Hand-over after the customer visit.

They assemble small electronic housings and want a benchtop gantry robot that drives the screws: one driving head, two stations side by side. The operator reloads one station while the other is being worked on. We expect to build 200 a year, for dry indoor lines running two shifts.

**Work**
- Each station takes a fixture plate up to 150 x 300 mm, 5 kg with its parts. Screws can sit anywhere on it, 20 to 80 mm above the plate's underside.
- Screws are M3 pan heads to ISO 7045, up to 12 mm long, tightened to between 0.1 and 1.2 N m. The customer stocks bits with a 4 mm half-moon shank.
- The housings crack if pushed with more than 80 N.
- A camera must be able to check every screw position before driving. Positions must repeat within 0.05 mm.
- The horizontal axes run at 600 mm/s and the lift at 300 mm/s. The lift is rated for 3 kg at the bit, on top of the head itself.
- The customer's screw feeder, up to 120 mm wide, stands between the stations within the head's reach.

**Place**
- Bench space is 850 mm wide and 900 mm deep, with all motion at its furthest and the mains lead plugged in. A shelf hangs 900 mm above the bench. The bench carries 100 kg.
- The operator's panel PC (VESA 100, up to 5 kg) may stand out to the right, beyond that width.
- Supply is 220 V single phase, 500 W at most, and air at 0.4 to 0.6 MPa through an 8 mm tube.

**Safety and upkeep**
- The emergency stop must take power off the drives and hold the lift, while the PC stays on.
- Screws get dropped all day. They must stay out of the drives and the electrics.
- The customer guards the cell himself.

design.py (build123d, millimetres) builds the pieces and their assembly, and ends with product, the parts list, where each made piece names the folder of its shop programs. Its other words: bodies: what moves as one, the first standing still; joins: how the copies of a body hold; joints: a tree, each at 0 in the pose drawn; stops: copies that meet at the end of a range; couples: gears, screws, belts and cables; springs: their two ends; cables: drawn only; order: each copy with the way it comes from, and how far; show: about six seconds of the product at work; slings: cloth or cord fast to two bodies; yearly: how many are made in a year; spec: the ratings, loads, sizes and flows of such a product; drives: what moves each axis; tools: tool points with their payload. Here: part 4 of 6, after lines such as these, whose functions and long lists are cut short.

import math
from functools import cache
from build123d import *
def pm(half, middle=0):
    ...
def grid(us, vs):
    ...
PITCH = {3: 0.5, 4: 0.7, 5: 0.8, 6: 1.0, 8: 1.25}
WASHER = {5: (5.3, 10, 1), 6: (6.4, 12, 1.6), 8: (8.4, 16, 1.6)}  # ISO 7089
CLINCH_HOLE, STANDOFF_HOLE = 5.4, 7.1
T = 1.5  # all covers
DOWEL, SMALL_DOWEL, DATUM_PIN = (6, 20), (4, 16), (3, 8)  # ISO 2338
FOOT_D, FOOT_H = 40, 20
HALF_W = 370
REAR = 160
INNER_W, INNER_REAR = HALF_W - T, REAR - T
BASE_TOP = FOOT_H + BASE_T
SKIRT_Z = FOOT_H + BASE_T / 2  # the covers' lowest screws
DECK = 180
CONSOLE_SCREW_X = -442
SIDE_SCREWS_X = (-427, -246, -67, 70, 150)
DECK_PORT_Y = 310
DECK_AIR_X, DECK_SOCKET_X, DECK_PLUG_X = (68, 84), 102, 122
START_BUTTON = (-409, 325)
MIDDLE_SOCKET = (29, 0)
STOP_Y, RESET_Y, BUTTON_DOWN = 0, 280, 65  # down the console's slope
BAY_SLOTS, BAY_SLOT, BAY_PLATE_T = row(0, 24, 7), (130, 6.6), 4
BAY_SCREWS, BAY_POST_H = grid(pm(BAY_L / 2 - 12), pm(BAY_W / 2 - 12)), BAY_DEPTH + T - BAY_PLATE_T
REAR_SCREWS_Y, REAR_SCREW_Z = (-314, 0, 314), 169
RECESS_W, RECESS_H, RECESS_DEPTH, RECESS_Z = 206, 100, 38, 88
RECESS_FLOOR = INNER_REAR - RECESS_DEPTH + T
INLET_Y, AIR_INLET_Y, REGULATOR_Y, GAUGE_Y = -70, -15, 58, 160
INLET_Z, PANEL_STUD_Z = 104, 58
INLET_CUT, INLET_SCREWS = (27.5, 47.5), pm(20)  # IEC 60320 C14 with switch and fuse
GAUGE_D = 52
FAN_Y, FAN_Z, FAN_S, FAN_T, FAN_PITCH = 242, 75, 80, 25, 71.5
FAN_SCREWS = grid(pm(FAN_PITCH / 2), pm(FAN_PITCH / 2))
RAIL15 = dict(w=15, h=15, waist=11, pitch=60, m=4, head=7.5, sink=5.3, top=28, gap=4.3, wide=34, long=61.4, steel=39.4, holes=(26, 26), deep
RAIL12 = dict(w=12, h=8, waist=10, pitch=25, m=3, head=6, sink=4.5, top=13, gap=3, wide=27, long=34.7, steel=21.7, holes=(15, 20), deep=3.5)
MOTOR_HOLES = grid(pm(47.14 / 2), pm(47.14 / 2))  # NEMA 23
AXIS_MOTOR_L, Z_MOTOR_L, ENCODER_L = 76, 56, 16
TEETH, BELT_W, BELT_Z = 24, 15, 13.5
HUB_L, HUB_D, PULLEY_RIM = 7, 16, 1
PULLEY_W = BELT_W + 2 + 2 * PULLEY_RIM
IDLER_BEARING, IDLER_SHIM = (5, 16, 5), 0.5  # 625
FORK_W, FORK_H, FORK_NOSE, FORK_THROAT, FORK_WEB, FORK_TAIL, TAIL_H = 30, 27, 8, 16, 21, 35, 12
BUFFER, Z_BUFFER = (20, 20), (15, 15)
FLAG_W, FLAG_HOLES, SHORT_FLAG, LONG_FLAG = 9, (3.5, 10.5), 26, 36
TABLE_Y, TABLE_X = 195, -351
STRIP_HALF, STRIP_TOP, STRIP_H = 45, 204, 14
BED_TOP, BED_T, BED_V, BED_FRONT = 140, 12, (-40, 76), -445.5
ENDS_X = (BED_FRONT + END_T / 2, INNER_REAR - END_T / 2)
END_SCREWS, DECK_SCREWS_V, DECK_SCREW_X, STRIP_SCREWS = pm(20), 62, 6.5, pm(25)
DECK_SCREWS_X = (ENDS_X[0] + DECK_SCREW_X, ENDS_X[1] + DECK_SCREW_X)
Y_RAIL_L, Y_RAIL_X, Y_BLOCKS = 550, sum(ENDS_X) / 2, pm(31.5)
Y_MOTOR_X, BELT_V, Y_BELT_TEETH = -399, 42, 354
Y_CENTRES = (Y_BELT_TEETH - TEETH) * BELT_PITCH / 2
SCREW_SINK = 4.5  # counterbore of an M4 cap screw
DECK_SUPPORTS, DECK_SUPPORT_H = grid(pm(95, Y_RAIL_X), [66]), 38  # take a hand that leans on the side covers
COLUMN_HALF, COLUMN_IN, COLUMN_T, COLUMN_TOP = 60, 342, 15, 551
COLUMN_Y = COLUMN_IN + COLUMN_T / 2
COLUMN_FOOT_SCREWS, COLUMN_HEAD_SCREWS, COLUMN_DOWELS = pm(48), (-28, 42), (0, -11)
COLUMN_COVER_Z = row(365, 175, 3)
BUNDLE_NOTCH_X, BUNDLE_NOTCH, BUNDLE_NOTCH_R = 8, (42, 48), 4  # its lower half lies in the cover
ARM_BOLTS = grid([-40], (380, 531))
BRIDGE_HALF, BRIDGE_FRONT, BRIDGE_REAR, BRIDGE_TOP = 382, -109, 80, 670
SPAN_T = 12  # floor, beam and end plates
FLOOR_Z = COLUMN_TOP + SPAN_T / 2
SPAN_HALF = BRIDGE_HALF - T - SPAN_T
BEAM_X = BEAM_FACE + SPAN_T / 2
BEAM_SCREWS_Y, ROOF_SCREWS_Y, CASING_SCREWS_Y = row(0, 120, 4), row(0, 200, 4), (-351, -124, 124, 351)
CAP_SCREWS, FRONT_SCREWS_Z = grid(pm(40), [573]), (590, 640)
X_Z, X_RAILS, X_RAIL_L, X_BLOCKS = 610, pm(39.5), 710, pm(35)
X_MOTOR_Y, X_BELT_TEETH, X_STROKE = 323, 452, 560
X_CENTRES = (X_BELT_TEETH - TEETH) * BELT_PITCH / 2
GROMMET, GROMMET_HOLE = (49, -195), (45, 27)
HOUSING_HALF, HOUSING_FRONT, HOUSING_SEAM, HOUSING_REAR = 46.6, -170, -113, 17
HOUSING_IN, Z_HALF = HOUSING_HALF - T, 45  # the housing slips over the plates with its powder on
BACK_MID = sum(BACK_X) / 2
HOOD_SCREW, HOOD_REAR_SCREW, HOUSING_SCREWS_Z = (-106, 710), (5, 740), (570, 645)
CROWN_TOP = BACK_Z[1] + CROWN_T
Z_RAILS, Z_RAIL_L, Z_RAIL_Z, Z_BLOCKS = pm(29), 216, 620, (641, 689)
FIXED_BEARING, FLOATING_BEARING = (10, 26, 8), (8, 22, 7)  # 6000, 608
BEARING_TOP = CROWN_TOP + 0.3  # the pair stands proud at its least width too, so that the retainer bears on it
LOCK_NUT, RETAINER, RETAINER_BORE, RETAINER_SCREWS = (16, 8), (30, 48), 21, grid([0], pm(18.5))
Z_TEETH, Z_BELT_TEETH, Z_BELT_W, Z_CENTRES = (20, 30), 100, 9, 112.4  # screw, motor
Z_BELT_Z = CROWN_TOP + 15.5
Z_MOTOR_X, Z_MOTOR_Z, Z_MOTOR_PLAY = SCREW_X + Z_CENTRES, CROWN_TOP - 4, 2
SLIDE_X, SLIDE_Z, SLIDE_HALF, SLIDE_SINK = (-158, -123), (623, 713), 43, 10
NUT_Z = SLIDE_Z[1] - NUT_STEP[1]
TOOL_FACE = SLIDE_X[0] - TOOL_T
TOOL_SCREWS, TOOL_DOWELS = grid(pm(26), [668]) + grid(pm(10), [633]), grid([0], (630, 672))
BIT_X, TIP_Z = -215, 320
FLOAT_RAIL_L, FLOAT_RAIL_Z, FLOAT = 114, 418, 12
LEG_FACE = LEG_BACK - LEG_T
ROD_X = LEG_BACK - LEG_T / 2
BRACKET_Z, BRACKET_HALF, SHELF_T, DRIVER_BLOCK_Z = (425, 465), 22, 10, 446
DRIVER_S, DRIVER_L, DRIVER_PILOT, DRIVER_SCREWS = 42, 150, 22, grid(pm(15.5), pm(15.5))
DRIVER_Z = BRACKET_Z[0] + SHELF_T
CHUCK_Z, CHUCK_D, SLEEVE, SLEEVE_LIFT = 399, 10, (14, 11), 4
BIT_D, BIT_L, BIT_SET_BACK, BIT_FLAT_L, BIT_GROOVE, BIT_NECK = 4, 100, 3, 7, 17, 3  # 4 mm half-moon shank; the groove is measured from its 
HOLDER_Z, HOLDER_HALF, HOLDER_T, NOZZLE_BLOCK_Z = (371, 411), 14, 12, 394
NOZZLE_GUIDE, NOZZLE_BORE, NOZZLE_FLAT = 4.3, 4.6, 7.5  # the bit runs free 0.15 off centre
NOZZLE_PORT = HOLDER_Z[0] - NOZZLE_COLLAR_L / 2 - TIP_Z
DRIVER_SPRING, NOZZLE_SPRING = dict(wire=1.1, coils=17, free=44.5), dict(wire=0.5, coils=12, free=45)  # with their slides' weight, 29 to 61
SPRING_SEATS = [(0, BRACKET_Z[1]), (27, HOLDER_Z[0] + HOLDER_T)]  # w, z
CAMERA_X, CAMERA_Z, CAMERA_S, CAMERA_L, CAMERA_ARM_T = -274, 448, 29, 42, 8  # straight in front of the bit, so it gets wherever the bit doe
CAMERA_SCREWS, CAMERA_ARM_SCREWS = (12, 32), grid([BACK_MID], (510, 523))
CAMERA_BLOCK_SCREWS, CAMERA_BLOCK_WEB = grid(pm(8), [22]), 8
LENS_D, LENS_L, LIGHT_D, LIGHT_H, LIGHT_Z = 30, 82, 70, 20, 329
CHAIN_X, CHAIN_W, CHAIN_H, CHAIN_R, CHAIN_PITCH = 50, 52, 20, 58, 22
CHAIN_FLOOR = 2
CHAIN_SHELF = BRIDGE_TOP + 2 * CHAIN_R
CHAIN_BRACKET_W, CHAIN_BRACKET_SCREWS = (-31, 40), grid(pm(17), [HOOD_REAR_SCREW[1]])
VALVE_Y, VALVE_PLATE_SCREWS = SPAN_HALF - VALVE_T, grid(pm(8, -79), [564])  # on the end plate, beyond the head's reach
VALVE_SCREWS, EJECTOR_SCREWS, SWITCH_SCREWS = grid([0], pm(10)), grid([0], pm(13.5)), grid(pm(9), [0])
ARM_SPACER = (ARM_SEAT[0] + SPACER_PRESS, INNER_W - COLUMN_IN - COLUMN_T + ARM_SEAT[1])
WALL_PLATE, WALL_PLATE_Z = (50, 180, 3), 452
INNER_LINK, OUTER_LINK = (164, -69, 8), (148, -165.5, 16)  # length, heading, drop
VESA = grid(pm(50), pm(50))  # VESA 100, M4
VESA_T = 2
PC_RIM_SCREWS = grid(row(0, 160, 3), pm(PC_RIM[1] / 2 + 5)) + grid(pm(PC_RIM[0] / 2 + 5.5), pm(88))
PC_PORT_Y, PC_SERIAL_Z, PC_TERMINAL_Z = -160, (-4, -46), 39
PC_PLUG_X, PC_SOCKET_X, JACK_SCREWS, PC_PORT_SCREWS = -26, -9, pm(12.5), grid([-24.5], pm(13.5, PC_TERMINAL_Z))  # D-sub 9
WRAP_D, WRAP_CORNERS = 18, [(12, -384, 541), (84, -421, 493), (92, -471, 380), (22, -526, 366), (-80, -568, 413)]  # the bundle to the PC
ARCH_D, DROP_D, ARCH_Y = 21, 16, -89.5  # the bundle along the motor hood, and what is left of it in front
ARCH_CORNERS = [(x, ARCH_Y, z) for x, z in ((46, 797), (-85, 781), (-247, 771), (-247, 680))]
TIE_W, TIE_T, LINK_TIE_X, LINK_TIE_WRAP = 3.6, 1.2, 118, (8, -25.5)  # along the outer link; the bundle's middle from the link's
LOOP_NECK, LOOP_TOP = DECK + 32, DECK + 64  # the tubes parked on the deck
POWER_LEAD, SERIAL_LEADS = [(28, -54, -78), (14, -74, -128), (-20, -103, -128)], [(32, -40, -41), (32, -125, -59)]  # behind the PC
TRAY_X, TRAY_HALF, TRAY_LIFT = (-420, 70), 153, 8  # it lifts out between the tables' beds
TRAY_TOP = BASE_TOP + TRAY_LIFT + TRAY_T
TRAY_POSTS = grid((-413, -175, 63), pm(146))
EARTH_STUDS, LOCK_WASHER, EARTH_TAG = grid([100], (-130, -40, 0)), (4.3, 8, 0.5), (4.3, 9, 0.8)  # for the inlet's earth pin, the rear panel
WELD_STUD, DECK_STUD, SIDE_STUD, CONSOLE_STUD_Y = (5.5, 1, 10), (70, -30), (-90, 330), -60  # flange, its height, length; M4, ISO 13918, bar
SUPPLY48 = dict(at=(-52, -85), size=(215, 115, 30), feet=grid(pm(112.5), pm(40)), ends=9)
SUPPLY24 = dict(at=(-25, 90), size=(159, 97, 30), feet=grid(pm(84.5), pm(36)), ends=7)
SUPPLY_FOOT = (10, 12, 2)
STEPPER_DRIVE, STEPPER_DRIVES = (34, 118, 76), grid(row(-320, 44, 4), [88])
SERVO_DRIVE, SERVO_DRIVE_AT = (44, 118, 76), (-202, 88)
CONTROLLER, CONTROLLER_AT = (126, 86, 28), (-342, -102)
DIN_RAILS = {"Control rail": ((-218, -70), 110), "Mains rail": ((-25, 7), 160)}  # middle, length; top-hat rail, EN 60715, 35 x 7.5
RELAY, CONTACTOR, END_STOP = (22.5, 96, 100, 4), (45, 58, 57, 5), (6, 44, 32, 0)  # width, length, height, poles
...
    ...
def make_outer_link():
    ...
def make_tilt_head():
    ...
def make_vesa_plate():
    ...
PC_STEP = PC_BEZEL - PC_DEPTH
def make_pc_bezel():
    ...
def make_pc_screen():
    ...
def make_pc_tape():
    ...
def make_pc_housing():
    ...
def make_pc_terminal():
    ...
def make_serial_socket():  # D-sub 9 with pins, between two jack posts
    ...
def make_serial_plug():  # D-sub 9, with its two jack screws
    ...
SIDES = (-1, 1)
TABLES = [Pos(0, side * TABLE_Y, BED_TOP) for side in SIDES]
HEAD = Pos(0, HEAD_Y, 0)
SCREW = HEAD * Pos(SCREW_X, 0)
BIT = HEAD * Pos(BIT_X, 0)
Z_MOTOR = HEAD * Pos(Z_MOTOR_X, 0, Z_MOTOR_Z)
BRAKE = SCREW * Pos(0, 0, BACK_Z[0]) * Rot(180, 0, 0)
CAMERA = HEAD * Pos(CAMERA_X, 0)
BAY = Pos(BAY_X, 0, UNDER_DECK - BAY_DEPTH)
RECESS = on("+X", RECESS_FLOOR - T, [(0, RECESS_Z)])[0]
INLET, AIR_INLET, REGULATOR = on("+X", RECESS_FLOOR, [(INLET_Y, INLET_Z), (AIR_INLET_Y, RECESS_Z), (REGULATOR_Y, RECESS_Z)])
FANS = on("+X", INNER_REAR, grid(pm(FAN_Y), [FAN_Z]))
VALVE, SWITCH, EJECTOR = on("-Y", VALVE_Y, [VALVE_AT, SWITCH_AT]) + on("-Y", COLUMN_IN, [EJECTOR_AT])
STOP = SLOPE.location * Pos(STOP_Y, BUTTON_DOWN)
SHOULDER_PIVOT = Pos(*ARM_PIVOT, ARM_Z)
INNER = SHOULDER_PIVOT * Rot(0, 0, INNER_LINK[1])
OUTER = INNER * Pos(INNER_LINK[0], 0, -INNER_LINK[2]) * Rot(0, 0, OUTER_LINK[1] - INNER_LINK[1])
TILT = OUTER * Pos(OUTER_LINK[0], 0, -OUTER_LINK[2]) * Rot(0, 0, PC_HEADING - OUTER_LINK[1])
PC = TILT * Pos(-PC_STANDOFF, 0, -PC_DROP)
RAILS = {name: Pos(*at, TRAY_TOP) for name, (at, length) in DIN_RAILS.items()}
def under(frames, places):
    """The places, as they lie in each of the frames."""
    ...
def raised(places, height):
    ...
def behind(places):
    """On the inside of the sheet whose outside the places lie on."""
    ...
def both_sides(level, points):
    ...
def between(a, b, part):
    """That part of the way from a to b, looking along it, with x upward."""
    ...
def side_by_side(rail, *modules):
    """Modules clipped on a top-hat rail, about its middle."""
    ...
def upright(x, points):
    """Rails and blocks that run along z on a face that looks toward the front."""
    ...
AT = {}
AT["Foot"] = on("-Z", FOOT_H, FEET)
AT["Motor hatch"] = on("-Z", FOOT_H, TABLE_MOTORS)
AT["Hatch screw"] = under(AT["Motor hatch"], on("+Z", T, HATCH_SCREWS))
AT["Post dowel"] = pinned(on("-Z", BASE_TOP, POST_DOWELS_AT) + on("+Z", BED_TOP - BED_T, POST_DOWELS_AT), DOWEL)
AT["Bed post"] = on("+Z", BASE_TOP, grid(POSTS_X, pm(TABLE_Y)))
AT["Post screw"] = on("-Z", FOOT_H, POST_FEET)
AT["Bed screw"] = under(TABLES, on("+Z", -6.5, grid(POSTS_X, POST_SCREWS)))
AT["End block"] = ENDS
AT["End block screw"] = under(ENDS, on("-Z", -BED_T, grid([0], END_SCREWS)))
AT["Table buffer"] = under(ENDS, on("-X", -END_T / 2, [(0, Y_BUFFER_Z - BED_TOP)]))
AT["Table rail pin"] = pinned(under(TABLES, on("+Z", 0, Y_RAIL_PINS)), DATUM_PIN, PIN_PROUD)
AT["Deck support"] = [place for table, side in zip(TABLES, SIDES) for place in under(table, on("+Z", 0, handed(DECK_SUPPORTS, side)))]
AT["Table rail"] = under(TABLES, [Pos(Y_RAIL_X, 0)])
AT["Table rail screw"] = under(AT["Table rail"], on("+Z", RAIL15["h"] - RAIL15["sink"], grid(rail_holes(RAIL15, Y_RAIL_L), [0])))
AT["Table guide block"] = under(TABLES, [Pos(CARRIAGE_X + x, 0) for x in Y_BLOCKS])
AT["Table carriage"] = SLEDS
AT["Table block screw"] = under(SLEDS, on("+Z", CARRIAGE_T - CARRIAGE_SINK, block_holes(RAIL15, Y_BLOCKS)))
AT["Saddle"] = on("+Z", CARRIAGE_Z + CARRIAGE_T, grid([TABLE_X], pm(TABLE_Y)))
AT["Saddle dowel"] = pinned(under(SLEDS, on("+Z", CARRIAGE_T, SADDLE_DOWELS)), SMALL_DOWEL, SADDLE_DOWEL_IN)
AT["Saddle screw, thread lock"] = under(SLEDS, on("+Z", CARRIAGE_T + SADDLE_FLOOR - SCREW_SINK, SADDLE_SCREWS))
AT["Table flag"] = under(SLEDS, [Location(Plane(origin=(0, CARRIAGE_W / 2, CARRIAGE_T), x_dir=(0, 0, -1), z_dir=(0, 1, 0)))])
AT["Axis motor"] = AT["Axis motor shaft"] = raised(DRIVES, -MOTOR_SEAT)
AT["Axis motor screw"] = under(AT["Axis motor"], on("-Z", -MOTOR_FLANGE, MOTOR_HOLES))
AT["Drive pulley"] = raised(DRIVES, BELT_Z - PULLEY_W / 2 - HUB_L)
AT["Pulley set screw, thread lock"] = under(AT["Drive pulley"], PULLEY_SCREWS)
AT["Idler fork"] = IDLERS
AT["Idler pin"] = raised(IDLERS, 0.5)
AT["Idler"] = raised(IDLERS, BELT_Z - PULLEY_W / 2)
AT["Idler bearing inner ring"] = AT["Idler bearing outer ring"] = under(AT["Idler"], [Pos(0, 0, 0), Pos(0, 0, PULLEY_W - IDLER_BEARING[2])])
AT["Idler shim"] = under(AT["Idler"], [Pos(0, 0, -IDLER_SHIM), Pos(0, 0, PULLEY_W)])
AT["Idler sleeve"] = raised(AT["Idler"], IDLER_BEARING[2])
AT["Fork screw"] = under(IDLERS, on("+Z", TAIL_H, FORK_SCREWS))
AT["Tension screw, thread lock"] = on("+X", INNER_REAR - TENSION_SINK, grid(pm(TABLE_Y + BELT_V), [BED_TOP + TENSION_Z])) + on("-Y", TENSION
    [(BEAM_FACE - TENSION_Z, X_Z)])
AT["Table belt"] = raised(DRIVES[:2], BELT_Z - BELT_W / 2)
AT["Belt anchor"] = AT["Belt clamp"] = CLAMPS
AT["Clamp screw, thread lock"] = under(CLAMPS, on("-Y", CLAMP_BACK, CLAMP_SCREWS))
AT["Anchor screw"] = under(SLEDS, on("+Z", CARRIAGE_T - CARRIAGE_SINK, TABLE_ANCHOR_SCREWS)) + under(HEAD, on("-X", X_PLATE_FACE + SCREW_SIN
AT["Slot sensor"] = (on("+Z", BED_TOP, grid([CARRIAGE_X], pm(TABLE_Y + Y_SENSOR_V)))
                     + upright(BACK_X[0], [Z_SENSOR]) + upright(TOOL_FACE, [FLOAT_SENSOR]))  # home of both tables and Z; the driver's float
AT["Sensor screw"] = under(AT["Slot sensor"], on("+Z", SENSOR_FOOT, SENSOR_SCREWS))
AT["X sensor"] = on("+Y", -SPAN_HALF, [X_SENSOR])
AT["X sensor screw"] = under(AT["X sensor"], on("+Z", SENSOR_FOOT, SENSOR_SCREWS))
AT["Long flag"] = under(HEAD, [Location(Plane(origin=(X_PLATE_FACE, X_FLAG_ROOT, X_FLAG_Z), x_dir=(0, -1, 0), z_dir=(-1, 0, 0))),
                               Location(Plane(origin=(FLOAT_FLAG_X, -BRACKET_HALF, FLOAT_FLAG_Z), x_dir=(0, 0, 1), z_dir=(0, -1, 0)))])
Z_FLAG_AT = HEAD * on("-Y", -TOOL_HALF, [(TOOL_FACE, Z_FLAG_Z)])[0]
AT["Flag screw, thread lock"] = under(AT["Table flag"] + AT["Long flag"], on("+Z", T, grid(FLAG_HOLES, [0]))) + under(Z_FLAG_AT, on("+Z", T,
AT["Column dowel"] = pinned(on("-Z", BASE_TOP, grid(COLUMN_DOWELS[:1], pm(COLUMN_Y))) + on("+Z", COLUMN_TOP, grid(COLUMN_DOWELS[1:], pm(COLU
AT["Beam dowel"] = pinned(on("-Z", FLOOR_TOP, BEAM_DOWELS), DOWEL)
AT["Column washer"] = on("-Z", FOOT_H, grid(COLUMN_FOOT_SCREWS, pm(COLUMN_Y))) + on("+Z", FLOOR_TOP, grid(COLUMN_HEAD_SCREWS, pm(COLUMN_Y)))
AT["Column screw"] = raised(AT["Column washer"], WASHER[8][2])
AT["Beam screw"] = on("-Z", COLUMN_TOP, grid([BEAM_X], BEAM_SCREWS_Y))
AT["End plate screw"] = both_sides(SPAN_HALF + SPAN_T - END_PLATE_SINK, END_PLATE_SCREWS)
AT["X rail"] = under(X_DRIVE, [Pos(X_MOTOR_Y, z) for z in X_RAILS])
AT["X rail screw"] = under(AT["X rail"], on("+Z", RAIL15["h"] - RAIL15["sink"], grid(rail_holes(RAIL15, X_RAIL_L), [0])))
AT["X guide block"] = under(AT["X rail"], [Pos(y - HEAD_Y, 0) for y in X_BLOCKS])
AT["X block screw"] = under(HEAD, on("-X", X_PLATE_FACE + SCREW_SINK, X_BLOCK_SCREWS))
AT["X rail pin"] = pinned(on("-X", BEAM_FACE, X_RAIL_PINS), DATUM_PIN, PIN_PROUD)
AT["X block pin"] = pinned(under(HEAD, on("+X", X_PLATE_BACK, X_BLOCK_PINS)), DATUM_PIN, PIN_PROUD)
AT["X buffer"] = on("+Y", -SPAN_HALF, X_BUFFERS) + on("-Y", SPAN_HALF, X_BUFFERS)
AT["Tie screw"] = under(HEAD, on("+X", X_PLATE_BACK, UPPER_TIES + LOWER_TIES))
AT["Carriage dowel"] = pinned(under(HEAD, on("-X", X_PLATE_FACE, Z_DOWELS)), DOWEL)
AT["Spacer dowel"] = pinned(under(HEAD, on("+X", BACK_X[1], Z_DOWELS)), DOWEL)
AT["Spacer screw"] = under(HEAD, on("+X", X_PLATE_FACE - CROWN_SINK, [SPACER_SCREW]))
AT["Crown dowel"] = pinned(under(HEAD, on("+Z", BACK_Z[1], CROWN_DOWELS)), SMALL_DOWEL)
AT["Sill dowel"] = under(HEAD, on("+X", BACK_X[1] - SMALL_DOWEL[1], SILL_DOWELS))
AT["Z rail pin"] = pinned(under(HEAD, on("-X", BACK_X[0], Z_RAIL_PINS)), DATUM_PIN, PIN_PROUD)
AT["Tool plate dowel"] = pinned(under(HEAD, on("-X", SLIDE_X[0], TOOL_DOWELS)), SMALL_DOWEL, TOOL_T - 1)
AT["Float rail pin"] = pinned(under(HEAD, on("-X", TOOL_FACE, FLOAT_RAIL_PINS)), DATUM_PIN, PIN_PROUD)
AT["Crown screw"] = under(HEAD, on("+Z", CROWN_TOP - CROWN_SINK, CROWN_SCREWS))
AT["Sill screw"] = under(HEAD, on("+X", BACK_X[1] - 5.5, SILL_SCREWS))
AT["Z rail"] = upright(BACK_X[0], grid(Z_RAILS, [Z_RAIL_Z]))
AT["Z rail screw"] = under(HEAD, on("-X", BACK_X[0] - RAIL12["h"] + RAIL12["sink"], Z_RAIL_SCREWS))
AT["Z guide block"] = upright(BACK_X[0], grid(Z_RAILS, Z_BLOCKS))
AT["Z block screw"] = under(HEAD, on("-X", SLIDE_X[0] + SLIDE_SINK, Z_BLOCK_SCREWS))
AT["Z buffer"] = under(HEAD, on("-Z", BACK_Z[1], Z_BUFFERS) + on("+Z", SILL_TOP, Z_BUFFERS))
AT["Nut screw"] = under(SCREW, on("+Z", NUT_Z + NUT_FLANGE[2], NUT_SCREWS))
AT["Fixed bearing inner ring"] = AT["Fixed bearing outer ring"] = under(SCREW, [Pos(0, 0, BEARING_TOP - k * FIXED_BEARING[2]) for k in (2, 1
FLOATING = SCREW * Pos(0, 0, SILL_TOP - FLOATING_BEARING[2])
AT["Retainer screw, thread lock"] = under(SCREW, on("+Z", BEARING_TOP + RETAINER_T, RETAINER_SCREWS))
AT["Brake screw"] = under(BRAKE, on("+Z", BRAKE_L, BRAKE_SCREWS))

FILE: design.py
AT["Z motor washer"] = under(Z_MOTOR, on("+Z", CROWN_TOP - Z_MOTOR_Z, MOTOR_HOLES))
AT["Z motor screw"] = raised(AT["Z motor washer"], WASHER[5][2])
Z_HUB = HUB_L + PULLEY_RIM + 1 + Z_BELT_W / 2
Z_PULLEYS = [SCREW * Pos(0, 0, Z_BELT_Z + Z_HUB) * Rot(180, 0, 0), HEAD * Pos(Z_MOTOR_X, 0, Z_BELT_Z - Z_HUB)]
AT["Z set screw, thread lock"] = under(Z_PULLEYS, PULLEY_SCREWS)
AT["Tool plate screw"] = under(HEAD, on("-X", TOOL_FACE + SCREW_SINK, TOOL_SCREWS))
AT["Float rail screw"] = under(HEAD, on("-X", TOOL_FACE - RAIL12["h"] + RAIL12["sink"], FLOAT_RAIL_SCREWS))
AT["Float guide block"] = upright(TOOL_FACE, grid([0], (DRIVER_BLOCK_Z, NOZZLE_BLOCK_Z)))
AT["Float block screw"] = under(HEAD, on("-X", LEG_FACE, DRIVER_BLOCK_SCREWS + NOZZLE_BLOCK_SCREWS))
AT["Spring post"] = [HEAD * Pos(TOOL_FACE, w, z + FLOAT) for w, z in SPRING_SEATS]
AT["Spring post screw"] = under(HEAD, on("+X", SLIDE_X[0] - SCREW_SINK, POST_SCREWS_AT))
AT["Guide rod"] = [HEAD * Pos(ROD_X, w, z) for w, z in SPRING_SEATS]
AT["Screwdriver screw"] = under(BIT, on("-Z", BRACKET_Z[0], DRIVER_SCREWS))
NOZZLE_FITTING = BIT * on("+Y", NOZZLE_FLAT, [(0, TIP_Z + NOZZLE_PORT)])[0]
AT["Camera screw"] = under(CAMERA, on("+Y", CAMERA_S / 2 + CAMERA_BLOCK_WEB, [(0, CAMERA_Z + z) for z in CAMERA_SCREWS]))
AT["Camera block screw"] = under(HEAD, on("+Y", Z_HALF + CAMERA_ARM_T, moved(CAMERA_BLOCK_SCREWS, (CAMERA_X, CAMERA_Z))))
AT["Camera arm screw"] = under(HEAD, on("+Y", Z_HALF + CAMERA_ARM_T, CAMERA_ARM_SCREWS))
AT["Housing screw, thread lock"] = under(HEAD, both_sides(HOUSING_HALF, [*grid([BACK_MID], HOUSING_SCREWS_Z), HOOD_SCREW]) + on("+Y", HOUSING_HALF, [HOOD_REAR_SCREW]))
AT["Chain bracket screw, thread lock"] = under(HEAD, on("+X", HOUSING_REAR + T, CHAIN_BRACKET_SCREWS))
CHAIN_SEATS = on("+Z", BRIDGE_TOP, CHAIN_FIXED_SCREWS) + on("+Z", CHAIN_SHELF, CHAIN_MOVING_SCREWS)
AT["Chain screw, thread lock"], AT["Chain nut"] = raised(CHAIN_SEATS, CHAIN_FLOOR), behind(CHAIN_SEATS)

AT["Side cover screw"] = both_sides(HALF_W, grid(SIDE_SCREWS_X, [SKIRT_Z]))
AT["Deck screw"] = under(TABLES, on("+Z", DECK - BED_TOP, grid(DECK_SCREWS_X, pm(DECK_SCREWS_V))))
AT["Bay standoff"] = under(BAY, on("+Z", 0, BAY_SCREWS))
AT["Feeder plate screw"] = raised(AT["Bay standoff"], BAY_POST_H + BAY_PLATE_T)
AT["Console screw"] = both_sides(HALF_W, [(CONSOLE_SCREW_X, SKIRT_Z)]) + on("+Z", DECK, CONSOLE_TOP_SCREWS)
AT["Cover strip"] = on("+Z", STRIP_TOP, grid([0], pm(TABLE_Y)))
AT["Strip screw"] = under(AT["Cover strip"], on("+Z", 0, grid(ENDS_X, STRIP_SCREWS)))
AT["Rear panel screw"] = on("+X", REAR, grid(REAR_SCREWS_Y, (SKIRT_Z, REAR_SCREW_Z)))
AT["Lug nut"] = behind(on("+X", INNER_REAR, grid(REAR_SCREWS_Y, [REAR_SCREW_Z])))
AT["Column cover screw"] = both_sides(HALF_W, grid(COLUMN_FOOT_SCREWS, [SKIRT_Z])) + [p for e in SIDES for p in on(toward(e, "X"), e * COLUMN_HALF, grid(pm(COLUMN_Y), COLUMN_COVER_Z))]
AT["Casing screw"] = on("+X", BRIDGE_REAR, grid(CASING_SCREWS_Y, [FLOOR_Z])) + on("+Z", BRIDGE_TOP, grid([BEAM_X], ROOF_SCREWS_Y))
AT["Bridge front screw"] = on("-X", BRIDGE_FRONT, grid(pm(SPAN_HALF + SPAN_T / 2), FRONT_SCREWS_Z))
AT["End cap screw"] = both_sides(BRIDGE_HALF, CAP_SCREWS)
AT["Feeder air union"] = on("+Z", DECK, swapped(grid(pm(DECK_PORT_Y), DECK_AIR_X)))
AT["Feeder socket"] = on("+Z", DECK, [(DECK_SOCKET_X, -DECK_PORT_Y), MIDDLE_SOCKET, (DECK_SOCKET_X, DECK_PORT_Y)])
AT["Feeder lamp"] = on("+Z", DECK, grid([DECK_PLUG_X], pm(DECK_PORT_Y)))
AT["Push button"] = on("+Z", DECK, grid(START_BUTTON[:1], pm(START_BUTTON[1]))) + [SLOPE.location * Pos(RESET_Y, BUTTON_DOWN)]
for name in ("Feeder air union", "Feeder socket", "Feeder lamp", "Push button"):
    AT[name + " nut"] = behind(AT[name])
AT["Blanking plug"] = raised(behind(AT["Feeder air union"][::2]), 14 - T)
AT["Fan frame"] = AT["Fan rotor"] = FANS
AT["Fan screw, thread lock"] = under(FANS, on("+Z", T, FAN_SCREWS))
AT["Fan nut"] = under(FANS, on("-Z", -FAN_T, FAN_SCREWS))
AT["Inlet screw"] = under(INLET, on("+Z", 3, grid(INLET_SCREWS, [0])))
AT["Inlet nut"] = behind(under(INLET, on("+Z", 0, grid(INLET_SCREWS, [0]))))
MANIFOLD = REGULATOR * REGULATOR_PORT[0]
PANEL_STUD = on("+X", RECESS_FLOOR, [(INLET_Y, PANEL_STUD_Z)])[0]
AT["Cover stud"] = behind(on("+Z", DECK, [*handed([SIDE_STUD], -1), DECK_STUD, SIDE_STUD]) + [SLOPE.location * Pos(CONSOLE_STUD_Y, BUTTON_DOWN)])
AT["Earth washer"] = on("+Z", BASE_TOP, EARTH_STUDS) + behind([PANEL_STUD]) + raised(AT["Cover stud"], WELD_STUD[1])
AT["Earth tag"] = raised(AT["Earth washer"], LOCK_WASHER[2])
AT["Earth screw"], AT["Earth nut"] = (raised(tags, EARTH_TAG[2]) for tags in (AT["Earth tag"][:len(EARTH_STUDS)], AT["Earth tag"][len(EARTH_STUDS):]))
GAUGE = on("+X", REAR, [(GAUGE_Y, RECESS_Z)])[0]
AT["Valve screw"] = under(VALVE, on("+Z", AIR_T, VALVE_SCREWS)) + under(SWITCH, on("+Z", AIR_T, SWITCH_SCREWS))
AT["Valve plate screw"] = on("-Y", VALVE_Y, VALVE_PLATE_SCREWS)
AT["Ejector screw"] = under(EJECTOR, on("+Z", EJECTOR_T, EJECTOR_SCREWS))

AT["Tray standoff"] = on("+Z", BASE_TOP, TRAY_POSTS)
AT["Tray screw"] = on("+Z", TRAY_TOP, TRAY_POSTS)
AT["Supply screw"] = on("+Z", TRAY_TOP + SUPPLY_FOOT[2], SUPPLY_SCREWS_AT)
AT["Stepper drive"] = on("+Z", TRAY_TOP, STEPPER_DRIVES)
AT["Drive screw"] = on("+Z", TRAY_TOP + 3, DRIVE_SCREWS_AT)
AT["DIN rail screw"] = on("+Z", TRAY_TOP + 1, DIN_SCREWS_AT)
ON_CONTROL_RAIL = side_by_side("Control rail", END_STOP, RELAY, FUSE_TERMINALS, END_STOP)
ON_MAINS_RAIL = side_by_side("Mains rail", END_STOP, CONTACTOR, CONTACTOR, MAINS_TERMINALS, END_STOP)
AT["End stop"] = [rail[k] for rail in (ON_CONTROL_RAIL, ON_MAINS_RAIL) for k in (0, -1)]
AT["Safety relay"], AT["Fuse terminals"], AT["Contactor"], AT["Mains terminals"] = ON_CONTROL_RAIL[1:2], ON_CONTROL_RAIL[2:3], ON_MAINS_RAIL[1:3], ON_MAINS_RAIL[3:4]
AT["Board standoff"] = on("+Z", TRAY_TOP, moved(BOARD_HOLES, BOARD_AT))
AT["Board screw"] = raised(AT["Board standoff"], BOARD_LIFT + BOARD_T)

AT["Arm spacer"] = on("-Y", ARM_SPACER[1] - INNER_W, ARM_BOLTS)
AT["Arm washer"] = on("-Y", -HALF_W - WALL_PLATE[2], ARM_BOLTS)
AT["Arm bolt"] = raised(AT["Arm washer"], WASHER[6][2])
AT["VESA screw"] = under(PC, on("+X", VESA_T, VESA))
AT["Panel PC screw"] = under(PC, on("+X", PC_STEP, PC_RIM_SCREWS))
AT["Serial plug"], AT["Panel PC socket"] = (under(PC, on("-Y", PC_PORT_Y, grid([x], PC_SERIAL_Z))) for x in (PC_PLUG_X, PC_SOCKET_X))
AT["Panel PC port screw"] = under(PC, on("-Y", PC_PORT_Y, PC_PORT_SCREWS))
AT["Wrap tie"] = [between(*WRAP_CORNERS[k:k + 2], part) for k, part in ((1, 0.48), (2, 0.64), (3, 0.21))]
AT["Arch tie"] = [between(*ARCH_CORNERS[:2], part) for part in (0.3, 0.99)]
AT["Drop tie"] = [between(*ARCH_CORNERS[1:3], 0.74), Pos(ARCH_CORNERS[3]) * Pos(0, 0, DROP_D) * Rot(0, 0, 180)]
AT["Tube tie"] = on("+Z", LOOP_NECK, grid([sum(DECK_AIR_X) / 2], pm(DECK_PORT_Y)))
LINK_TIE = OUTER * Pos(LINK_TIE_X, 0, -OUTER_LINK[2] * (LINK_TIE_X - 14) / (OUTER_LINK[0] - 28))


def each(name, piece):
    return [place * piece for place in AT[name]]


if __name__ == "__main__":
    cover_screw, motor_shaft = make_button_screw(4, 8), make_motor_shaft()
    block15, block12 = make_guide_block(RAIL15), make_guide_block(RAIL12)
    buffer, dowel, small_dowel, datum_pin = make_rubber_stud(*BUFFER, 6, 10), make_dowel(*DOWEL), make_dowel(*SMALL_DOWEL), make_dowel(*DATUM_PIN)
    assembly = Compound(children=[
        Pos(0, 0, FOOT_H) * make_base_plate(),  # Base plate-1
        *each("Foot", make_rubber_stud(FOOT_D, FOOT_H, 8, 12)),  # Foot
        *each("Motor hatch", make_motor_hatch()),  # Motor hatch
        *each("Hatch screw", cover_screw),  # Hatch screw
        Pos(0, 0, 0) * make_side_cover(-1),  # Right side cover-1
        Pos(0, 0, 0) * make_side_cover(1),  # Left side cover-1
        Pos(0, 0, 0) * make_middle_deck(),  # Middle deck-1
        BAY * make_feeder_bay(),  # Feeder bay-1
        *each("Bay standoff", make_ring(4, STANDOFF_HOLE, BAY_POST_H)),  # Bay standoff
        BAY * Pos(0, 0, BAY_POST_H) * make_feeder_plate(),  # Feeder plate-1
        *each("Feeder plate screw", make_button_screw(4, 12)),  # Feeder plate screw
        Pos(0, 0, 0) * make_console(),  # Console-1
        Pos(0, 0, 0) * make_console_cheek(-1),  # Right console cheek-1
        Pos(0, 0, 0) * make_console_cheek(1),  # Left console cheek-1
        Pos(INNER_REAR, 0, 0) * make_rear_panel(),  # Rear panel-1
        RECESS * make_recess(),  # Inlet recess-1
        *each("Cover strip", make_cover_strip()),  # Cover strip
        *each("Side cover screw", cover_screw),  # Side cover screw
        *each("Deck screw", cover_screw),  # Deck screw
        *each("Console screw", cover_screw),  # Console screw
        *each("Strip screw", cover_screw),  # Strip screw
        *each("Rear panel screw", cover_screw),  # Rear panel screw
        *each("Lug nut", make_clinch_nut()),  # Lug nut

        *each("Bed post", make_bed_post()),  # Bed post
        *each("Post screw", make_cap_screw(6, 25)),  # Post screw
        *each("Post dowel", dowel),  # Post dowel
        TABLES[0] * make_table_bed(-1),  # Right table bed-1
        TABLES[1] * make_table_bed(1),  # Left table bed-1
        *each("Bed screw", make_cap_screw(6, 20)),  # Bed screw
        *each("End block", make_end_block()),  # End block
        *each("End block screw", make_cap_screw(5, 25)),  # End block screw
        *each("Table buffer", buffer),  # Table buffer
        *each("Deck support", make_standoff(4, 7, DECK_SUPPORT_H)),  # Deck support
        *each("Table rail", make_rail(RAIL15, Y_RAIL_L)),  # Table rail
        *each("Table rail screw", make_cap_screw(4, 20)),  # Table rail screw
        *each("Table rail pin", datum_pin),  # Table rail pin
        *each("Table guide block", block15),  # Table guide block
        *each("Table carriage", make_table_carriage()),  # Table carriage
        *each("Table block screw", make_cap_screw(4, 12)),  # Table block screw
        *each("Saddle", make_saddle()),  # Saddle
        *each("Saddle screw, thread lock", make_cap_screw(4, 12)),  # Saddle screw, thread lock
        *each("Saddle dowel", small_dowel),  # Saddle dowel
        *each("Table flag", make_flag(SHORT_FLAG)),  # Table flag
        *each("Table belt", make_belt((TEETH, TEETH), Y_BELT_TEETH, Y_CENTRES, BELT_W)),  # Table belt

        *each("Axis motor", make_motor(AXIS_MOTOR_L, 5.2)),  # Axis motor
        *each("Axis motor shaft", motor_shaft),  # Axis motor shaft
        *each("Axis motor screw", make_cap_screw(5, 10)),  # Axis motor screw
        *each("Drive pulley", make_pulley(TEETH, BELT_W, 180 / TEETH)),  # Drive pulley
        *each("Pulley set screw, thread lock", make_set_screw(4, 4)),  # Pulley set screw, thread lock
        *each("Idler fork", make_idler_fork()),  # Idler fork
        *each("Idler pin", make_dowel(IDLER_BEARING[0], FORK_H - 1)),  # Idler pin
        *each("Idler", make_idler()),  # Idler
        *each("Idler bearing inner ring", make_inner_ring(IDLER_BEARING)),  # Idler bearing inner ring
        *each("Idler bearing outer ring", make_outer_ring(IDLER_BEARING)),  # Idler bearing outer ring
        *each("Idler shim", make_ring(5.05, 8, IDLER_SHIM)),  # Idler shim
        *each("Idler sleeve", make_ring(5.2, 8, PULLEY_W - 2 * IDLER_BEARING[2])),  # Idler sleeve
        *each("Fork screw", make_cap_screw(4, 20)),  # Fork screw
        *each("Tension screw, thread lock", make_cap_screw(5, 30)),  # Tension screw, thread lock
        *each("Belt anchor", make_belt_anchor()),  # Belt anchor
        *each("Belt clamp", make_belt_clamp()),  # Belt clamp
        *each("Clamp screw, thread lock", make_cap_screw(3, 12)),  # Clamp screw, thread lock
        *each("Anchor screw", make_cap_screw(4, 16)),  # Anchor screw
        *each("Slot sensor", make_slot_sensor()),  # Slot sensor
        *each("Sensor screw", make_button_screw(3, 8)),  # Sensor screw
        *each("X sensor", make_flat_sensor()),  # X sensor
        *each("X sensor screw", make_button_screw(3, 8)),  # X sensor screw
        *each("Long flag", make_flag(LONG_FLAG)),  # Long flag
        *each("Flag screw, thread lock", make_button_screw(3, 6)),  # Flag screw, thread lock

        Pos(0, -COLUMN_Y, 0) * make_column(-1),  # Right column-1
        Pos(0, COLUMN_Y, 0) * make_column(1),  # Left column-1
        *each("Column dowel", dowel),  # Column dowel
        *each("Column washer", make_ring(*WASHER[8])),  # Column washer
        *each("Column screw", make_cap_screw(8, 30)),  # Column screw
        Pos(0, 0, 0) * make_column_cover(-1),  # Right column cover-1
        Pos(0, 0, 0) * make_column_cover(1),  # Left column cover-1
        *each("Column cover screw", cover_screw),  # Column cover screw
        Pos(0, 0, COLUMN_TOP) * make_bridge_floor(),  # Bridge floor-1
        Pos(0, 0, 0) * make_beam(),  # Beam-1
        *each("Beam screw", make_cap_screw(5, 25)),  # Beam screw
        *each("Beam dowel", dowel),  # Beam dowel
        Pos(0, -SPAN_HALF - SPAN_T / 2, 0) * make_end_plate(-1),  # Right end plate-1
        Pos(0, SPAN_HALF + SPAN_T / 2, 0) * make_end_plate(1),  # Left end plate-1
        *each("End plate screw", make_cap_screw(5, 16)),  # End plate screw
        *each("X rail", make_rail(RAIL15, X_RAIL_L)),  # X rail
        *each("X rail screw", make_cap_screw(4, 20)),  # X rail screw
        *each("X guide block", block15),  # X guide block
        *each("X rail pin", datum_pin),  # X rail pin
        *each("X buffer", buffer),  # X buffer
        X_DRIVE * Pos(0, 0, BELT_Z - BELT_W / 2) * make_belt((TEETH, TEETH), X_BELT_TEETH, X_CENTRES, BELT_W),  # X belt-1
        HEAD * make_x_carriage(),  # X carriage-1
        *each("X block screw", make_cap_screw(4, 10)),  # X block screw
        *each("X block pin", datum_pin),  # X block pin
        *each("Carriage dowel", dowel),  # Carriage dowel
        Pos(0, 0, 0) * make_bridge_casing(),  # Bridge casing-1
        *each("Casing screw", cover_screw),  # Casing screw
        Pos(*GROMMET, BRIDGE_TOP) * make_grommet(),  # Grommet-1
        Pos(0, 0, 0) * make_bridge_front(),  # Bridge front cover-1
        *each("Bridge front screw", cover_screw),  # Bridge front screw
        Pos(0, -BRIDGE_HALF, 0) * make_end_cap(-1),  # Right end cap-1
        Pos(0, BRIDGE_HALF, 0) * make_end_cap(1),  # Left end cap-1
        *each("End cap screw", cover_screw),  # End cap screw
        Pos(CHAIN_X, 0, BRIDGE_TOP) * make_drag_chain(),  # Drag chain-1
        *each("Chain screw, thread lock", cover_screw),  # Chain screw, thread lock
        *each("Chain nut", make_clinch_nut()),  # Chain nut

        HEAD * make_upper_spacer(),  # Upper spacer-1
        HEAD * make_lower_spacer(),  # Lower spacer-1
        HEAD * make_back_plate(),  # Z back plate-1
        *each("Tie screw", make_cap_screw(5, 40)),  # Tie screw
        *each("Spacer dowel", dowel),  # Spacer dowel
        *each("Spacer screw", make_cap_screw(5, 25)),  # Spacer screw
        HEAD * make_crown_plate(),  # Crown plate-1
        *each("Crown screw", make_cap_screw(5, 25)),  # Crown screw
        *each("Crown dowel", small_dowel),  # Crown dowel
        HEAD * make_sill(),  # Sill-1
        *each("Sill screw", make_cap_screw(5, 16)),  # Sill screw
        *each("Sill dowel", small_dowel),  # Sill dowel
        *each("Z rail", make_rail(RAIL12, Z_RAIL_L)),  # Z rail
        *each("Z rail screw", make_cap_screw(3, 12)),  # Z rail screw
        *each("Z rail pin", datum_pin),  # Z rail pin
        *each("Z guide block", block12),  # Z guide block
        HEAD * make_z_slide(),  # Z slide-1
        *each("Z block screw", make_cap_screw(3, 16)),  # Z block screw
        *each("Z buffer", make_rubber_stud(*Z_BUFFER, 4, 10)),  # Z buffer
        SCREW * make_ball_screw(),  # Ball screw-1
        SCREW * Pos(0, 0, NUT_Z) * make_ball_nut(),  # Ball nut-1
        *each("Nut screw", make_button_screw(4, 20)),  # Nut screw
        *each("Fixed bearing inner ring", make_inner_ring(FIXED_BEARING)),  # Fixed bearing inner ring
        *each("Fixed bearing outer ring", make_outer_ring(FIXED_BEARING)),  # Fixed bearing outer ring
        FLOATING * make_inner_ring(FLOATING_BEARING),  # Floating bearing inner ring-1
        FLOATING * make_outer_ring(FLOATING_BEARING),  # Floating bearing outer ring-1
        SCREW * Pos(0, 0, BEARING_TOP) * make_nut(FIXED_BEARING[0], *LOCK_NUT),  # Lock nut-1
        SCREW * Pos(0, 0, BEARING_TOP) * make_retainer(),  # Bearing retainer-1
        *each("Retainer screw, thread lock", make_cap_screw(4, 10)),  # Retainer screw, thread lock
        BRAKE * make_brake(),  # Z brake-1
        BRAKE * make_brake_disc(),  # Z brake disc-1
        *each("Brake screw", make_cap_screw(3, 30)),  # Brake screw
        Z_MOTOR * make_motor(Z_MOTOR_L, 5),  # Z motor-1
        Z_MOTOR * motor_shaft,  # Z motor shaft-1
        *each("Z motor washer", make_ring(*WASHER[5])),  # Z motor washer
        *each("Z motor screw", make_cap_screw(5, 10)),  # Z motor screw
        Z_PULLEYS[0] * make_pulley(Z_TEETH[0], Z_BELT_W, -groove_angle(0)),  # Screw pulley-1
        Z_PULLEYS[1] * make_pulley(Z_TEETH[1], Z_BELT_W, groove_angle(1)),  # Z motor pulley-1
        *each("Z set screw, thread lock", make_set_screw(4, 4)),  # Z set screw, thread lock
        SCREW * Pos(0, 0, Z_BELT_Z - Z_BELT_W / 2) * make_belt(Z_TEETH, Z_BELT_TEETH, Z_CENTRES, Z_BELT_W),  # Z belt-1
        HEAD * make_z_cover(),  # Z cover-1
        HEAD * make_motor_hood(),  # Motor hood-1
        HEAD * make_hood_cheek(),  # Hood cheek-1
        *each("Housing screw, thread lock", cover_screw),  # Housing screw, thread lock
        HEAD * make_chain_bracket(),  # Chain bracket-1
        *each("Chain bracket screw, thread lock", cover_screw),  # Chain bracket screw, thread lock
        HEAD * Pos(0, Z_HALF + CAMERA_ARM_T, 0) * make_camera_arm(),  # Camera arm-1
        *each("Camera arm screw", make_button_screw(4, 16)),  # Camera arm screw
        CAMERA * Pos(0, 0, CAMERA_Z) * make_camera_block(),  # Camera block-1
        *each("Camera block screw", make_cap_screw(4, 16)),  # Camera block screw
        CAMERA * Pos(0, 0, CAMERA_Z) * make_camera(),  # Camera-1
        *each("Camera screw", make_cap_screw(3, 12)),  # Camera screw
        CAMERA * Pos(0, 0, LIGHT_Z) * make_ring_light(),  # Ring light-1

        HEAD * make_tool_plate(),  # Tool plate-1
        *each("Tool plate screw", make_cap_screw(4, 12)),  # Tool plate screw
        *each("Tool plate dowel", small_dowel),  # Tool plate dowel
        Z_FLAG_AT * make_z_flag(),  # Z flag-1
        upright(TOOL_FACE, [(0, FLOAT_RAIL_Z)])[0] * make_rail(RAIL12, FLOAT_RAIL_L),  # Float rail-1
        *each("Float rail screw", make_cap_screw(3, 10)),  # Float rail screw
        *each("Float rail pin", datum_pin),  # Float rail pin
        *each("Float guide block", block12),  # Float guide block
        *each("Float block screw", make_cap_screw(3, 12)),  # Float block screw
        *each("Spring post", make_spring_post()),  # Spring post
        *each("Spring post screw", make_cap_screw(4, 10)),  # Spring post screw
        *each("Guide rod", make_guide_rod()),  # Guide rod
        AT["Guide rod"][0] * make_spring(DRIVER_SPRING["wire"]),  # Driver spring-1
        AT["Guide rod"][1] * make_spring(NOZZLE_SPRING["wire"]),  # Nozzle spring-1
        HEAD * make_driver_bracket(),  # Driver bracket-1
        BIT * Pos(0, 0, DRIVER_Z) * make_screwdriver(),  # Screwdriver-1
        BIT * Pos(0, 0, DRIVER_Z) * make_spindle(),  # Screwdriver spindle-1
        *each("Screwdriver screw", make_cap_screw(4, 16)),  # Screwdriver screw
        BIT * Pos(0, 0, TIP_Z + BIT_SET_BACK) * make_bit(),  # Bit-1
        BIT * Pos(0, 0, CHUCK_Z) * make_chuck_sleeve(),  # Chuck sleeve-1
        BIT * Pos(BALL_X, 0, BALL_Z) * make_chuck_ball(),  # Chuck ball-1
        HEAD * make_nozzle_holder(),  # Nozzle holder-1
        BIT * Pos(0, 0, TIP_Z) * make_nozzle(),  # Nozzle-1
        BIT * on("-X", -HOLDER_HALF, [(0, HOLDER_Z[0] + HOLDER_T / 2)])[0] * make_set_screw(4, 8),  # Nozzle set screw, thread lock-1
        NOZZLE_FITTING * make_tube_fitting(5, 10, 16),  # Nozzle fitting-1

        Pos(0, VALVE_Y, 0) * make_valve_plate(),  # Valve plate-1
        *each("Valve plate screw", make_button_screw(4, 12)),  # Valve plate screw
        VALVE * make_valve(),  # Solenoid valve-1
        VALVE * VALVE_PORT[0] * make_tube_fitting(8, 11, VALVE_FITTING_L),  # Valve fitting-1
        SWITCH * make_vacuum_switch(),  # Vacuum switch-1
        *each("Valve screw", make_cap_screw(3, 25)),  # Valve screw
        EJECTOR * make_ejector(),  # Vacuum ejector-1
        *each("Ejector screw", make_cap_screw(4, 40)),  # Ejector screw
        REGULATOR * make_regulator(),  # Air regulator-1
        REGULATOR * make_nut(30, 34, 7),  # Air regulator nut-1
        MANIFOLD * make_manifold(),  # Air manifold-1
        *each("Blanking plug", make_blanking_plug()),  # Blanking plug
        AIR_INLET * make_bulkhead(16, 19, 8),  # Air inlet-1
        behind([AIR_INLET])[0] * make_nut(16, 19, 5),  # Air inlet nut-1
        GAUGE * make_gauge(),  # Pressure gauge-1
        GAUGE * make_gauge_dial(),  # Pressure gauge dial-1
        behind([GAUGE])[0] * make_ring(GAUGE_D, 60, 5),  # Pressure gauge nut-1
        *each("Feeder air union", make_bulkhead(10, 12, 4)),  # Feeder air union
        *each("Feeder air union nut", make_nut(10, 12, 3)),  # Feeder air union nut
        *each("Feeder socket", make_round_socket()),  # Feeder socket
        *each("Feeder socket nut", make_nut(12, 14, 2)),  # Feeder socket nut
        *each("Feeder lamp", make_lamp()),  # Feeder lamp
        *each("Feeder lamp nut", make_nut(12, 14, 2)),  # Feeder lamp nut
        *each("Push button", make_push_button()),  # Push button
        *each("Push button nut", make_nut(19, 22, 3)),  # Push button nut
        STOP * make_stop_body(),  # Emergency stop body-1
        STOP * make_stop_head(),  # Emergency stop button-1
        behind([STOP])[0] * make_ring(22, 29, 6),  # Emergency stop nut-1
        INLET * make_mains_inlet(),  # Mains inlet-1
        *each("Inlet screw", make_countersunk_screw(3, 8)),  # Inlet screw
        *each("Inlet nut", make_nut(3, 5.5, 2.4)),  # Inlet nut
        INLET * Pos(*INLET_SOCKET) * make_mains_plug(),  # Mains plug-1
        *each("Fan frame", make_fan_frame()),  # Fan frame
        *each("Fan rotor", make_fan_rotor()),  # Fan rotor
        *each("Fan screw, thread lock", make_button_screw(4, 30)),  # Fan screw, thread lock

        *each("Fan nut", make_nut(4, 7, 3.2)),  # Fan nut

        Pos(0, 0, TRAY_TOP) * make_tray(),  # Electrics tray-1
        *each("Tray standoff", make_standoff(4, 7, TRAY_LIFT)),  # Tray standoff
        *each("Tray screw", cover_screw),  # Tray screw
        *each("Earth washer", make_ring(*LOCK_WASHER)),  # Earth washer
        *each("Earth tag", make_ring(*EARTH_TAG)),  # Earth tag
        *each("Earth screw", make_cap_screw(4, 10)),  # Earth screw
        PANEL_STUD * cover_screw,  # Earth stud-1
        *each("Cover stud", make_weld_stud()),  # Cover stud
        *each("Earth nut", make_nut(4, 7, 3.2)),  # Earth nut
        Pos(*SUPPLY48["at"], TRAY_TOP) * make_supply(SUPPLY48),  # Motor supply-1
        Pos(*SUPPLY24["at"], TRAY_TOP) * make_supply(SUPPLY24),  # Control supply-1
        *each("Supply screw", cover_screw),  # Supply screw
        *each("Stepper drive", make_drive(STEPPER_DRIVE)),  # Stepper drive
        Pos(*SERVO_DRIVE_AT, TRAY_TOP) * make_drive(SERVO_DRIVE),  # Screwdriver drive-1
        Pos(*CONTROLLER_AT, TRAY_TOP) * make_controller(),  # Motion controller-1
        *each("Drive screw", cover_screw),  # Drive screw
        RAILS["Control rail"] * make_din_rail(DIN_RAILS["Control rail"][1]),  # Control rail-1
        RAILS["Mains rail"] * make_din_rail(DIN_RAILS["Mains rail"][1]),  # Mains rail-1
        *each("DIN rail screw", make_button_screw(4, 6)),  # DIN rail screw
        *each("Safety relay", make_din_module(*RELAY)),  # Safety relay
        *each("Fuse terminals", make_din_module(*FUSE_TERMINALS)),  # Fuse terminals
        *each("Contactor", make_din_module(*CONTACTOR)),  # Contactor
        *each("Mains terminals", make_din_module(*MAINS_TERMINALS, CLAMP_ROWS)),  # Mains terminals
        *each("End stop", make_din_module(*END_STOP)),  # End stop
        *each("Board standoff", make_standoff(3, 5.5, BOARD_LIFT)),  # Board standoff
        Pos(*BOARD_AT, TRAY_TOP + BOARD_LIFT) * make_interface_board(),  # Interface board-1
        *each("Board screw", make_button_screw(3, 6)),  # Board screw

        *each("Arm spacer", make_arm_spacer()),  # Arm spacer
        *each("Arm washer", make_ring(*WASHER[6])),  # Arm washer
        *each("Arm bolt", make_cap_screw(6, 30)),  # Arm bolt
        SHOULDER_PIVOT * make_wall_plate(),  # Monitor arm foot-1
        INNER * make_inner_links(),  # Monitor arm inner links-1
        OUTER * make_outer_link(),  # Monitor arm outer link-1
        TILT * make_tilt_head(),  # Monitor arm head-1
        PC * make_vesa_plate(),  # Monitor arm plate-1
        *each("VESA screw", make_cap_screw(4, 10)),  # VESA screw
        on("-Y", -HALF_W, [(BUNDLE_NOTCH_X, COLUMN_TOP)])[0] * make_edge_grommet(),  # Edge grommet-1
        *each("Wrap tie", make_cable_tie(WRAP_D)),  # Wrap tie
        *each("Arch tie", make_cable_tie(ARCH_D)),  # Arch tie
        *each("Drop tie", make_cable_tie(DROP_D)),  # Drop tie
        *each("Tube tie", make_cable_tie(8)),  # Tube tie
        LINK_TIE * make_link_tie(),  # Link tie-1
        PC * between(*SERIAL_LEADS, 0.96) * make_cable_tie(10),  # Serial tie-1
        PC * between(*POWER_LEAD[:2], 0.4) * make_ferrite(),  # Ferrite-1
        PC * make_pc_housing(),  # Panel PC-1
        PC * make_pc_bezel(),  # Panel PC bezel-1
        PC * make_pc_tape(),  # Panel PC tape-1
        PC * make_pc_screen(),  # Panel PC screen-1
        *each("Panel PC screw", make_button_screw(3, 6)),  # Panel PC screw
        PC * on("-Y", PC_PORT_Y, [(PC_SOCKET_X, PC_TERMINAL_Z)])[0] * make_pc_terminal(),  # Panel PC terminal-1
        *each("Panel PC port screw", make_button_screw(3, 6)),  # Panel PC port screw
        *each("Panel PC socket", make_serial_socket()),  # Panel PC socket
        *each("Serial plug", make_serial_plug()),  # Serial plug
    ])


# ================================================================ product
def every(*names):
    """All copies of these pieces."""
    return [f"{name}-{k + 1}" for name in names for k in range(len(AT.get(name, [0])))]


def share(k, parts, *names):
    """The k-th of equal shares of each piece's copies."""
    return [copy for name in names for copies in [every(name)] for copy in copies[k * len(copies) // parts:(k + 1) * len(copies) // parts]]


def point(place, x=0, y=0, z=0):
    return [round(v, 3) for v in (place * Pos(x, y, z)).position]


def axis_of(place):
    return [round(v, 5) for v in Plane(place).z_dir]


def tapped(places, d, depth, pitch=None):
    return [{"male": False, "d": d, "pitch": pitch or PITCH[d], "from": point(p), "to": point(p, z=-depth)} for p in places]


def thread(male, d, pitch, z0, z1, at=(0, 0)):
    return [{"male": male, "d": d, "pitch": pitch, "from": [*at, z0], "to": [*at, z1]}]


def made(material, finish, *names):
    return {name: {"folder": name.lower().replace(" ", "_"), "material": material, "finish": finish} for name in names}


def standard(size, *names, **more):
    return {name: {"bought": size, **more} for name in names}


def unit(size, material, finish, grams, threads=()):
    return {"bought": size, "material": material, "finish": finish, **({"grams": grams} if grams else {}), **({"threads": list(threads)} if threads else {})}


def guide(size, kind, length, rail, blocks, rail_grams, block_grams):
    name = f"profile rail and carriage {kind}, standard, {length} long"
    return {rail: unit(name, "bearing steel", "ground steel", rail_grams),
            blocks: unit(name, "bearing steel", "ground steel", block_grams, tapped(on("+Z", size["top"], block_holes(size, [0])), size["m"], size["deep"]))}


def panel_fitting(name, size, material, finish, grams, d, pitch, span, nut_h, *ports):
    return {name: unit(size, material, finish, grams, [*thread(True, d, pitch, *span), *ports]),
            name + " nut": unit(size, material, finish, None, thread(False, d, pitch, 0, nut_h))}


WHITE = "#e6e3da paint"
AXIS_MOTOR = "closed-loop stepper motor NEMA 23, 56 x 76, 1.9 N m, 2.8 A, with 2500-line encoder"
LIFT_MOTOR = "closed-loop stepper motor NEMA 23, 56 x 56, 1.2 N m, 2.8 A, with 2500-line encoder, tapped flange"
BALL_SCREW = "ball screw and nut 12 x 10, thread 226 long, ends machined, 3.8 kN"
HOLDING_BRAKE = "spring-applied brake 0.32 N m, 24 V 6 W, bore 6, 38 x 22"
SCREWDRIVER = "servo screwdriver 48 V 100 W, 0.1 to 1.2 N m, 2000 rpm, with encoder and quick chuck for 4 mm half-moon bits"
MONITOR_ARM = "articulated monitor arm VESA 100, 10 kg, with torque hinges and adjustable stops"
PANEL_PC = "industrial panel PC 15.6 inch with touch screen and a PoE port, 24 V 40 W"
STOP_BUTTON = "emergency stop switch for a 22 mm hole, red mushroom 40, latching, two NC contacts in slim blocks"
PRESSURE_GAUGE = "flush pressure gauge 50, 0 to 10 bar"
FAN = "axial fan 80 x 80 x 25, 24 V 2.4 W, 64 m3/h"
TIES = ("Wrap tie", "Arch tie", "Drop tie", "Tube tie", "Link tie", "Serial tie")

PIECES = {
    **made("steel DC01", WHITE, "Right side cover", "Left side cover", "Middle deck", "Feeder bay", "Console", "Right console cheek", "Left console cheek", "Rear panel",
           "Inlet recess", "Cover strip", "Right column cover", "Left column cover", "Bridge casing", "Bridge front cover", "Right end cap", "Left end cap", "Z cover",
           "Motor hood", "Hood cheek", "Chain bracket", "Valve plate"),
    **made("steel DC01", "zinc steel", "Table flag", "Long flag", "Z flag", "Bearing retainer", "Motor hatch"),
    **made("aluminium 6061-T6", "aluminium", "Base plate", "Bed post", "Right table bed", "Left table bed", "End block", "Table carriage", "Saddle", "Idler fork",
           "Belt anchor", "Right column", "Left column", "Bridge floor", "Beam", "Right end plate", "Left end plate", "X carriage", "Upper spacer", "Lower spacer",
           "Z back plate", "Crown plate", "Sill", "Z slide", "Tool plate", "Spring post", "Driver bracket", "Nozzle holder", "Arm spacer", "Electrics tray", "Feeder plate"),
    **made("aluminium 6061-T6", "black anodised aluminium", "Camera arm", "Camera block"),
    **made("stainless steel 303", "stainless steel", "Nozzle"),
    **made("spring steel", "bright steel", "Driver spring", "Nozzle spring"),
    **made("FR4", "green plastic", "Interface board"),
    **standard("ISO7380 M4x8", "Side cover screw", "Deck screw", "Console screw", "Strip screw", "Rear panel screw", "Column cover screw", "Casing screw",
               "Bridge front screw", "End cap screw", "Chain screw, thread lock", "Housing screw, thread lock", "Chain bracket screw, thread lock", "Tray screw", "Drive screw",
               finish="stainless steel"),
    **standard("ISO7380 M4x8", "Supply screw", "Hatch screw", "Earth stud"),
    **standard("ISO7380 M4x12", "Feeder plate screw", "Valve plate screw", finish="stainless steel"),
    **standard("ISO7380 M4x6", "DIN rail screw"),
    **standard("ISO7380 M4x16", "Camera arm screw"),  # their low heads clear the valve when the far X buffers give
    **standard("ISO7380 M4x20", "Nut screw"),
    **standard("ISO10642 M3x8", "Inlet screw"),
    **standard("ISO7380 M4x30", "Fan screw, thread lock", finish="stainless steel"),
    **standard("ISO7380 M3x6", "Flag screw, thread lock", "Board screw", "Panel PC screw", "Panel PC port screw"),
    **standard("ISO7380 M3x8", "Sensor screw", "X sensor screw"),
    **standard("ISO4762 M3x10", "Float rail screw"),
    **standard("ISO4762 M3x12", "Clamp screw, thread lock", "Z rail screw", "Camera screw", "Float block screw"),
    **standard("ISO4762 M3x16", "Z block screw"),
    **standard("ISO4762 M3x25", "Valve screw"),
    **standard("ISO4762 M3x30", "Brake screw"),
    **standard("ISO4762 M4x10", "X block screw", "Retainer screw, thread lock", "Earth screw", "VESA screw", finish="stainless steel"),
    **standard("ISO4762 M4x10", "Spring post screw"),
    **standard("ISO4762 M4x12", "Table block screw", "Saddle screw, thread lock", "Tool plate screw"),
    **standard("ISO4762 M4x16", "Anchor screw", "Camera block screw", "Screwdriver screw"),
    **standard("ISO4762 M4x20", "Table rail screw", "X rail screw", "Fork screw"),
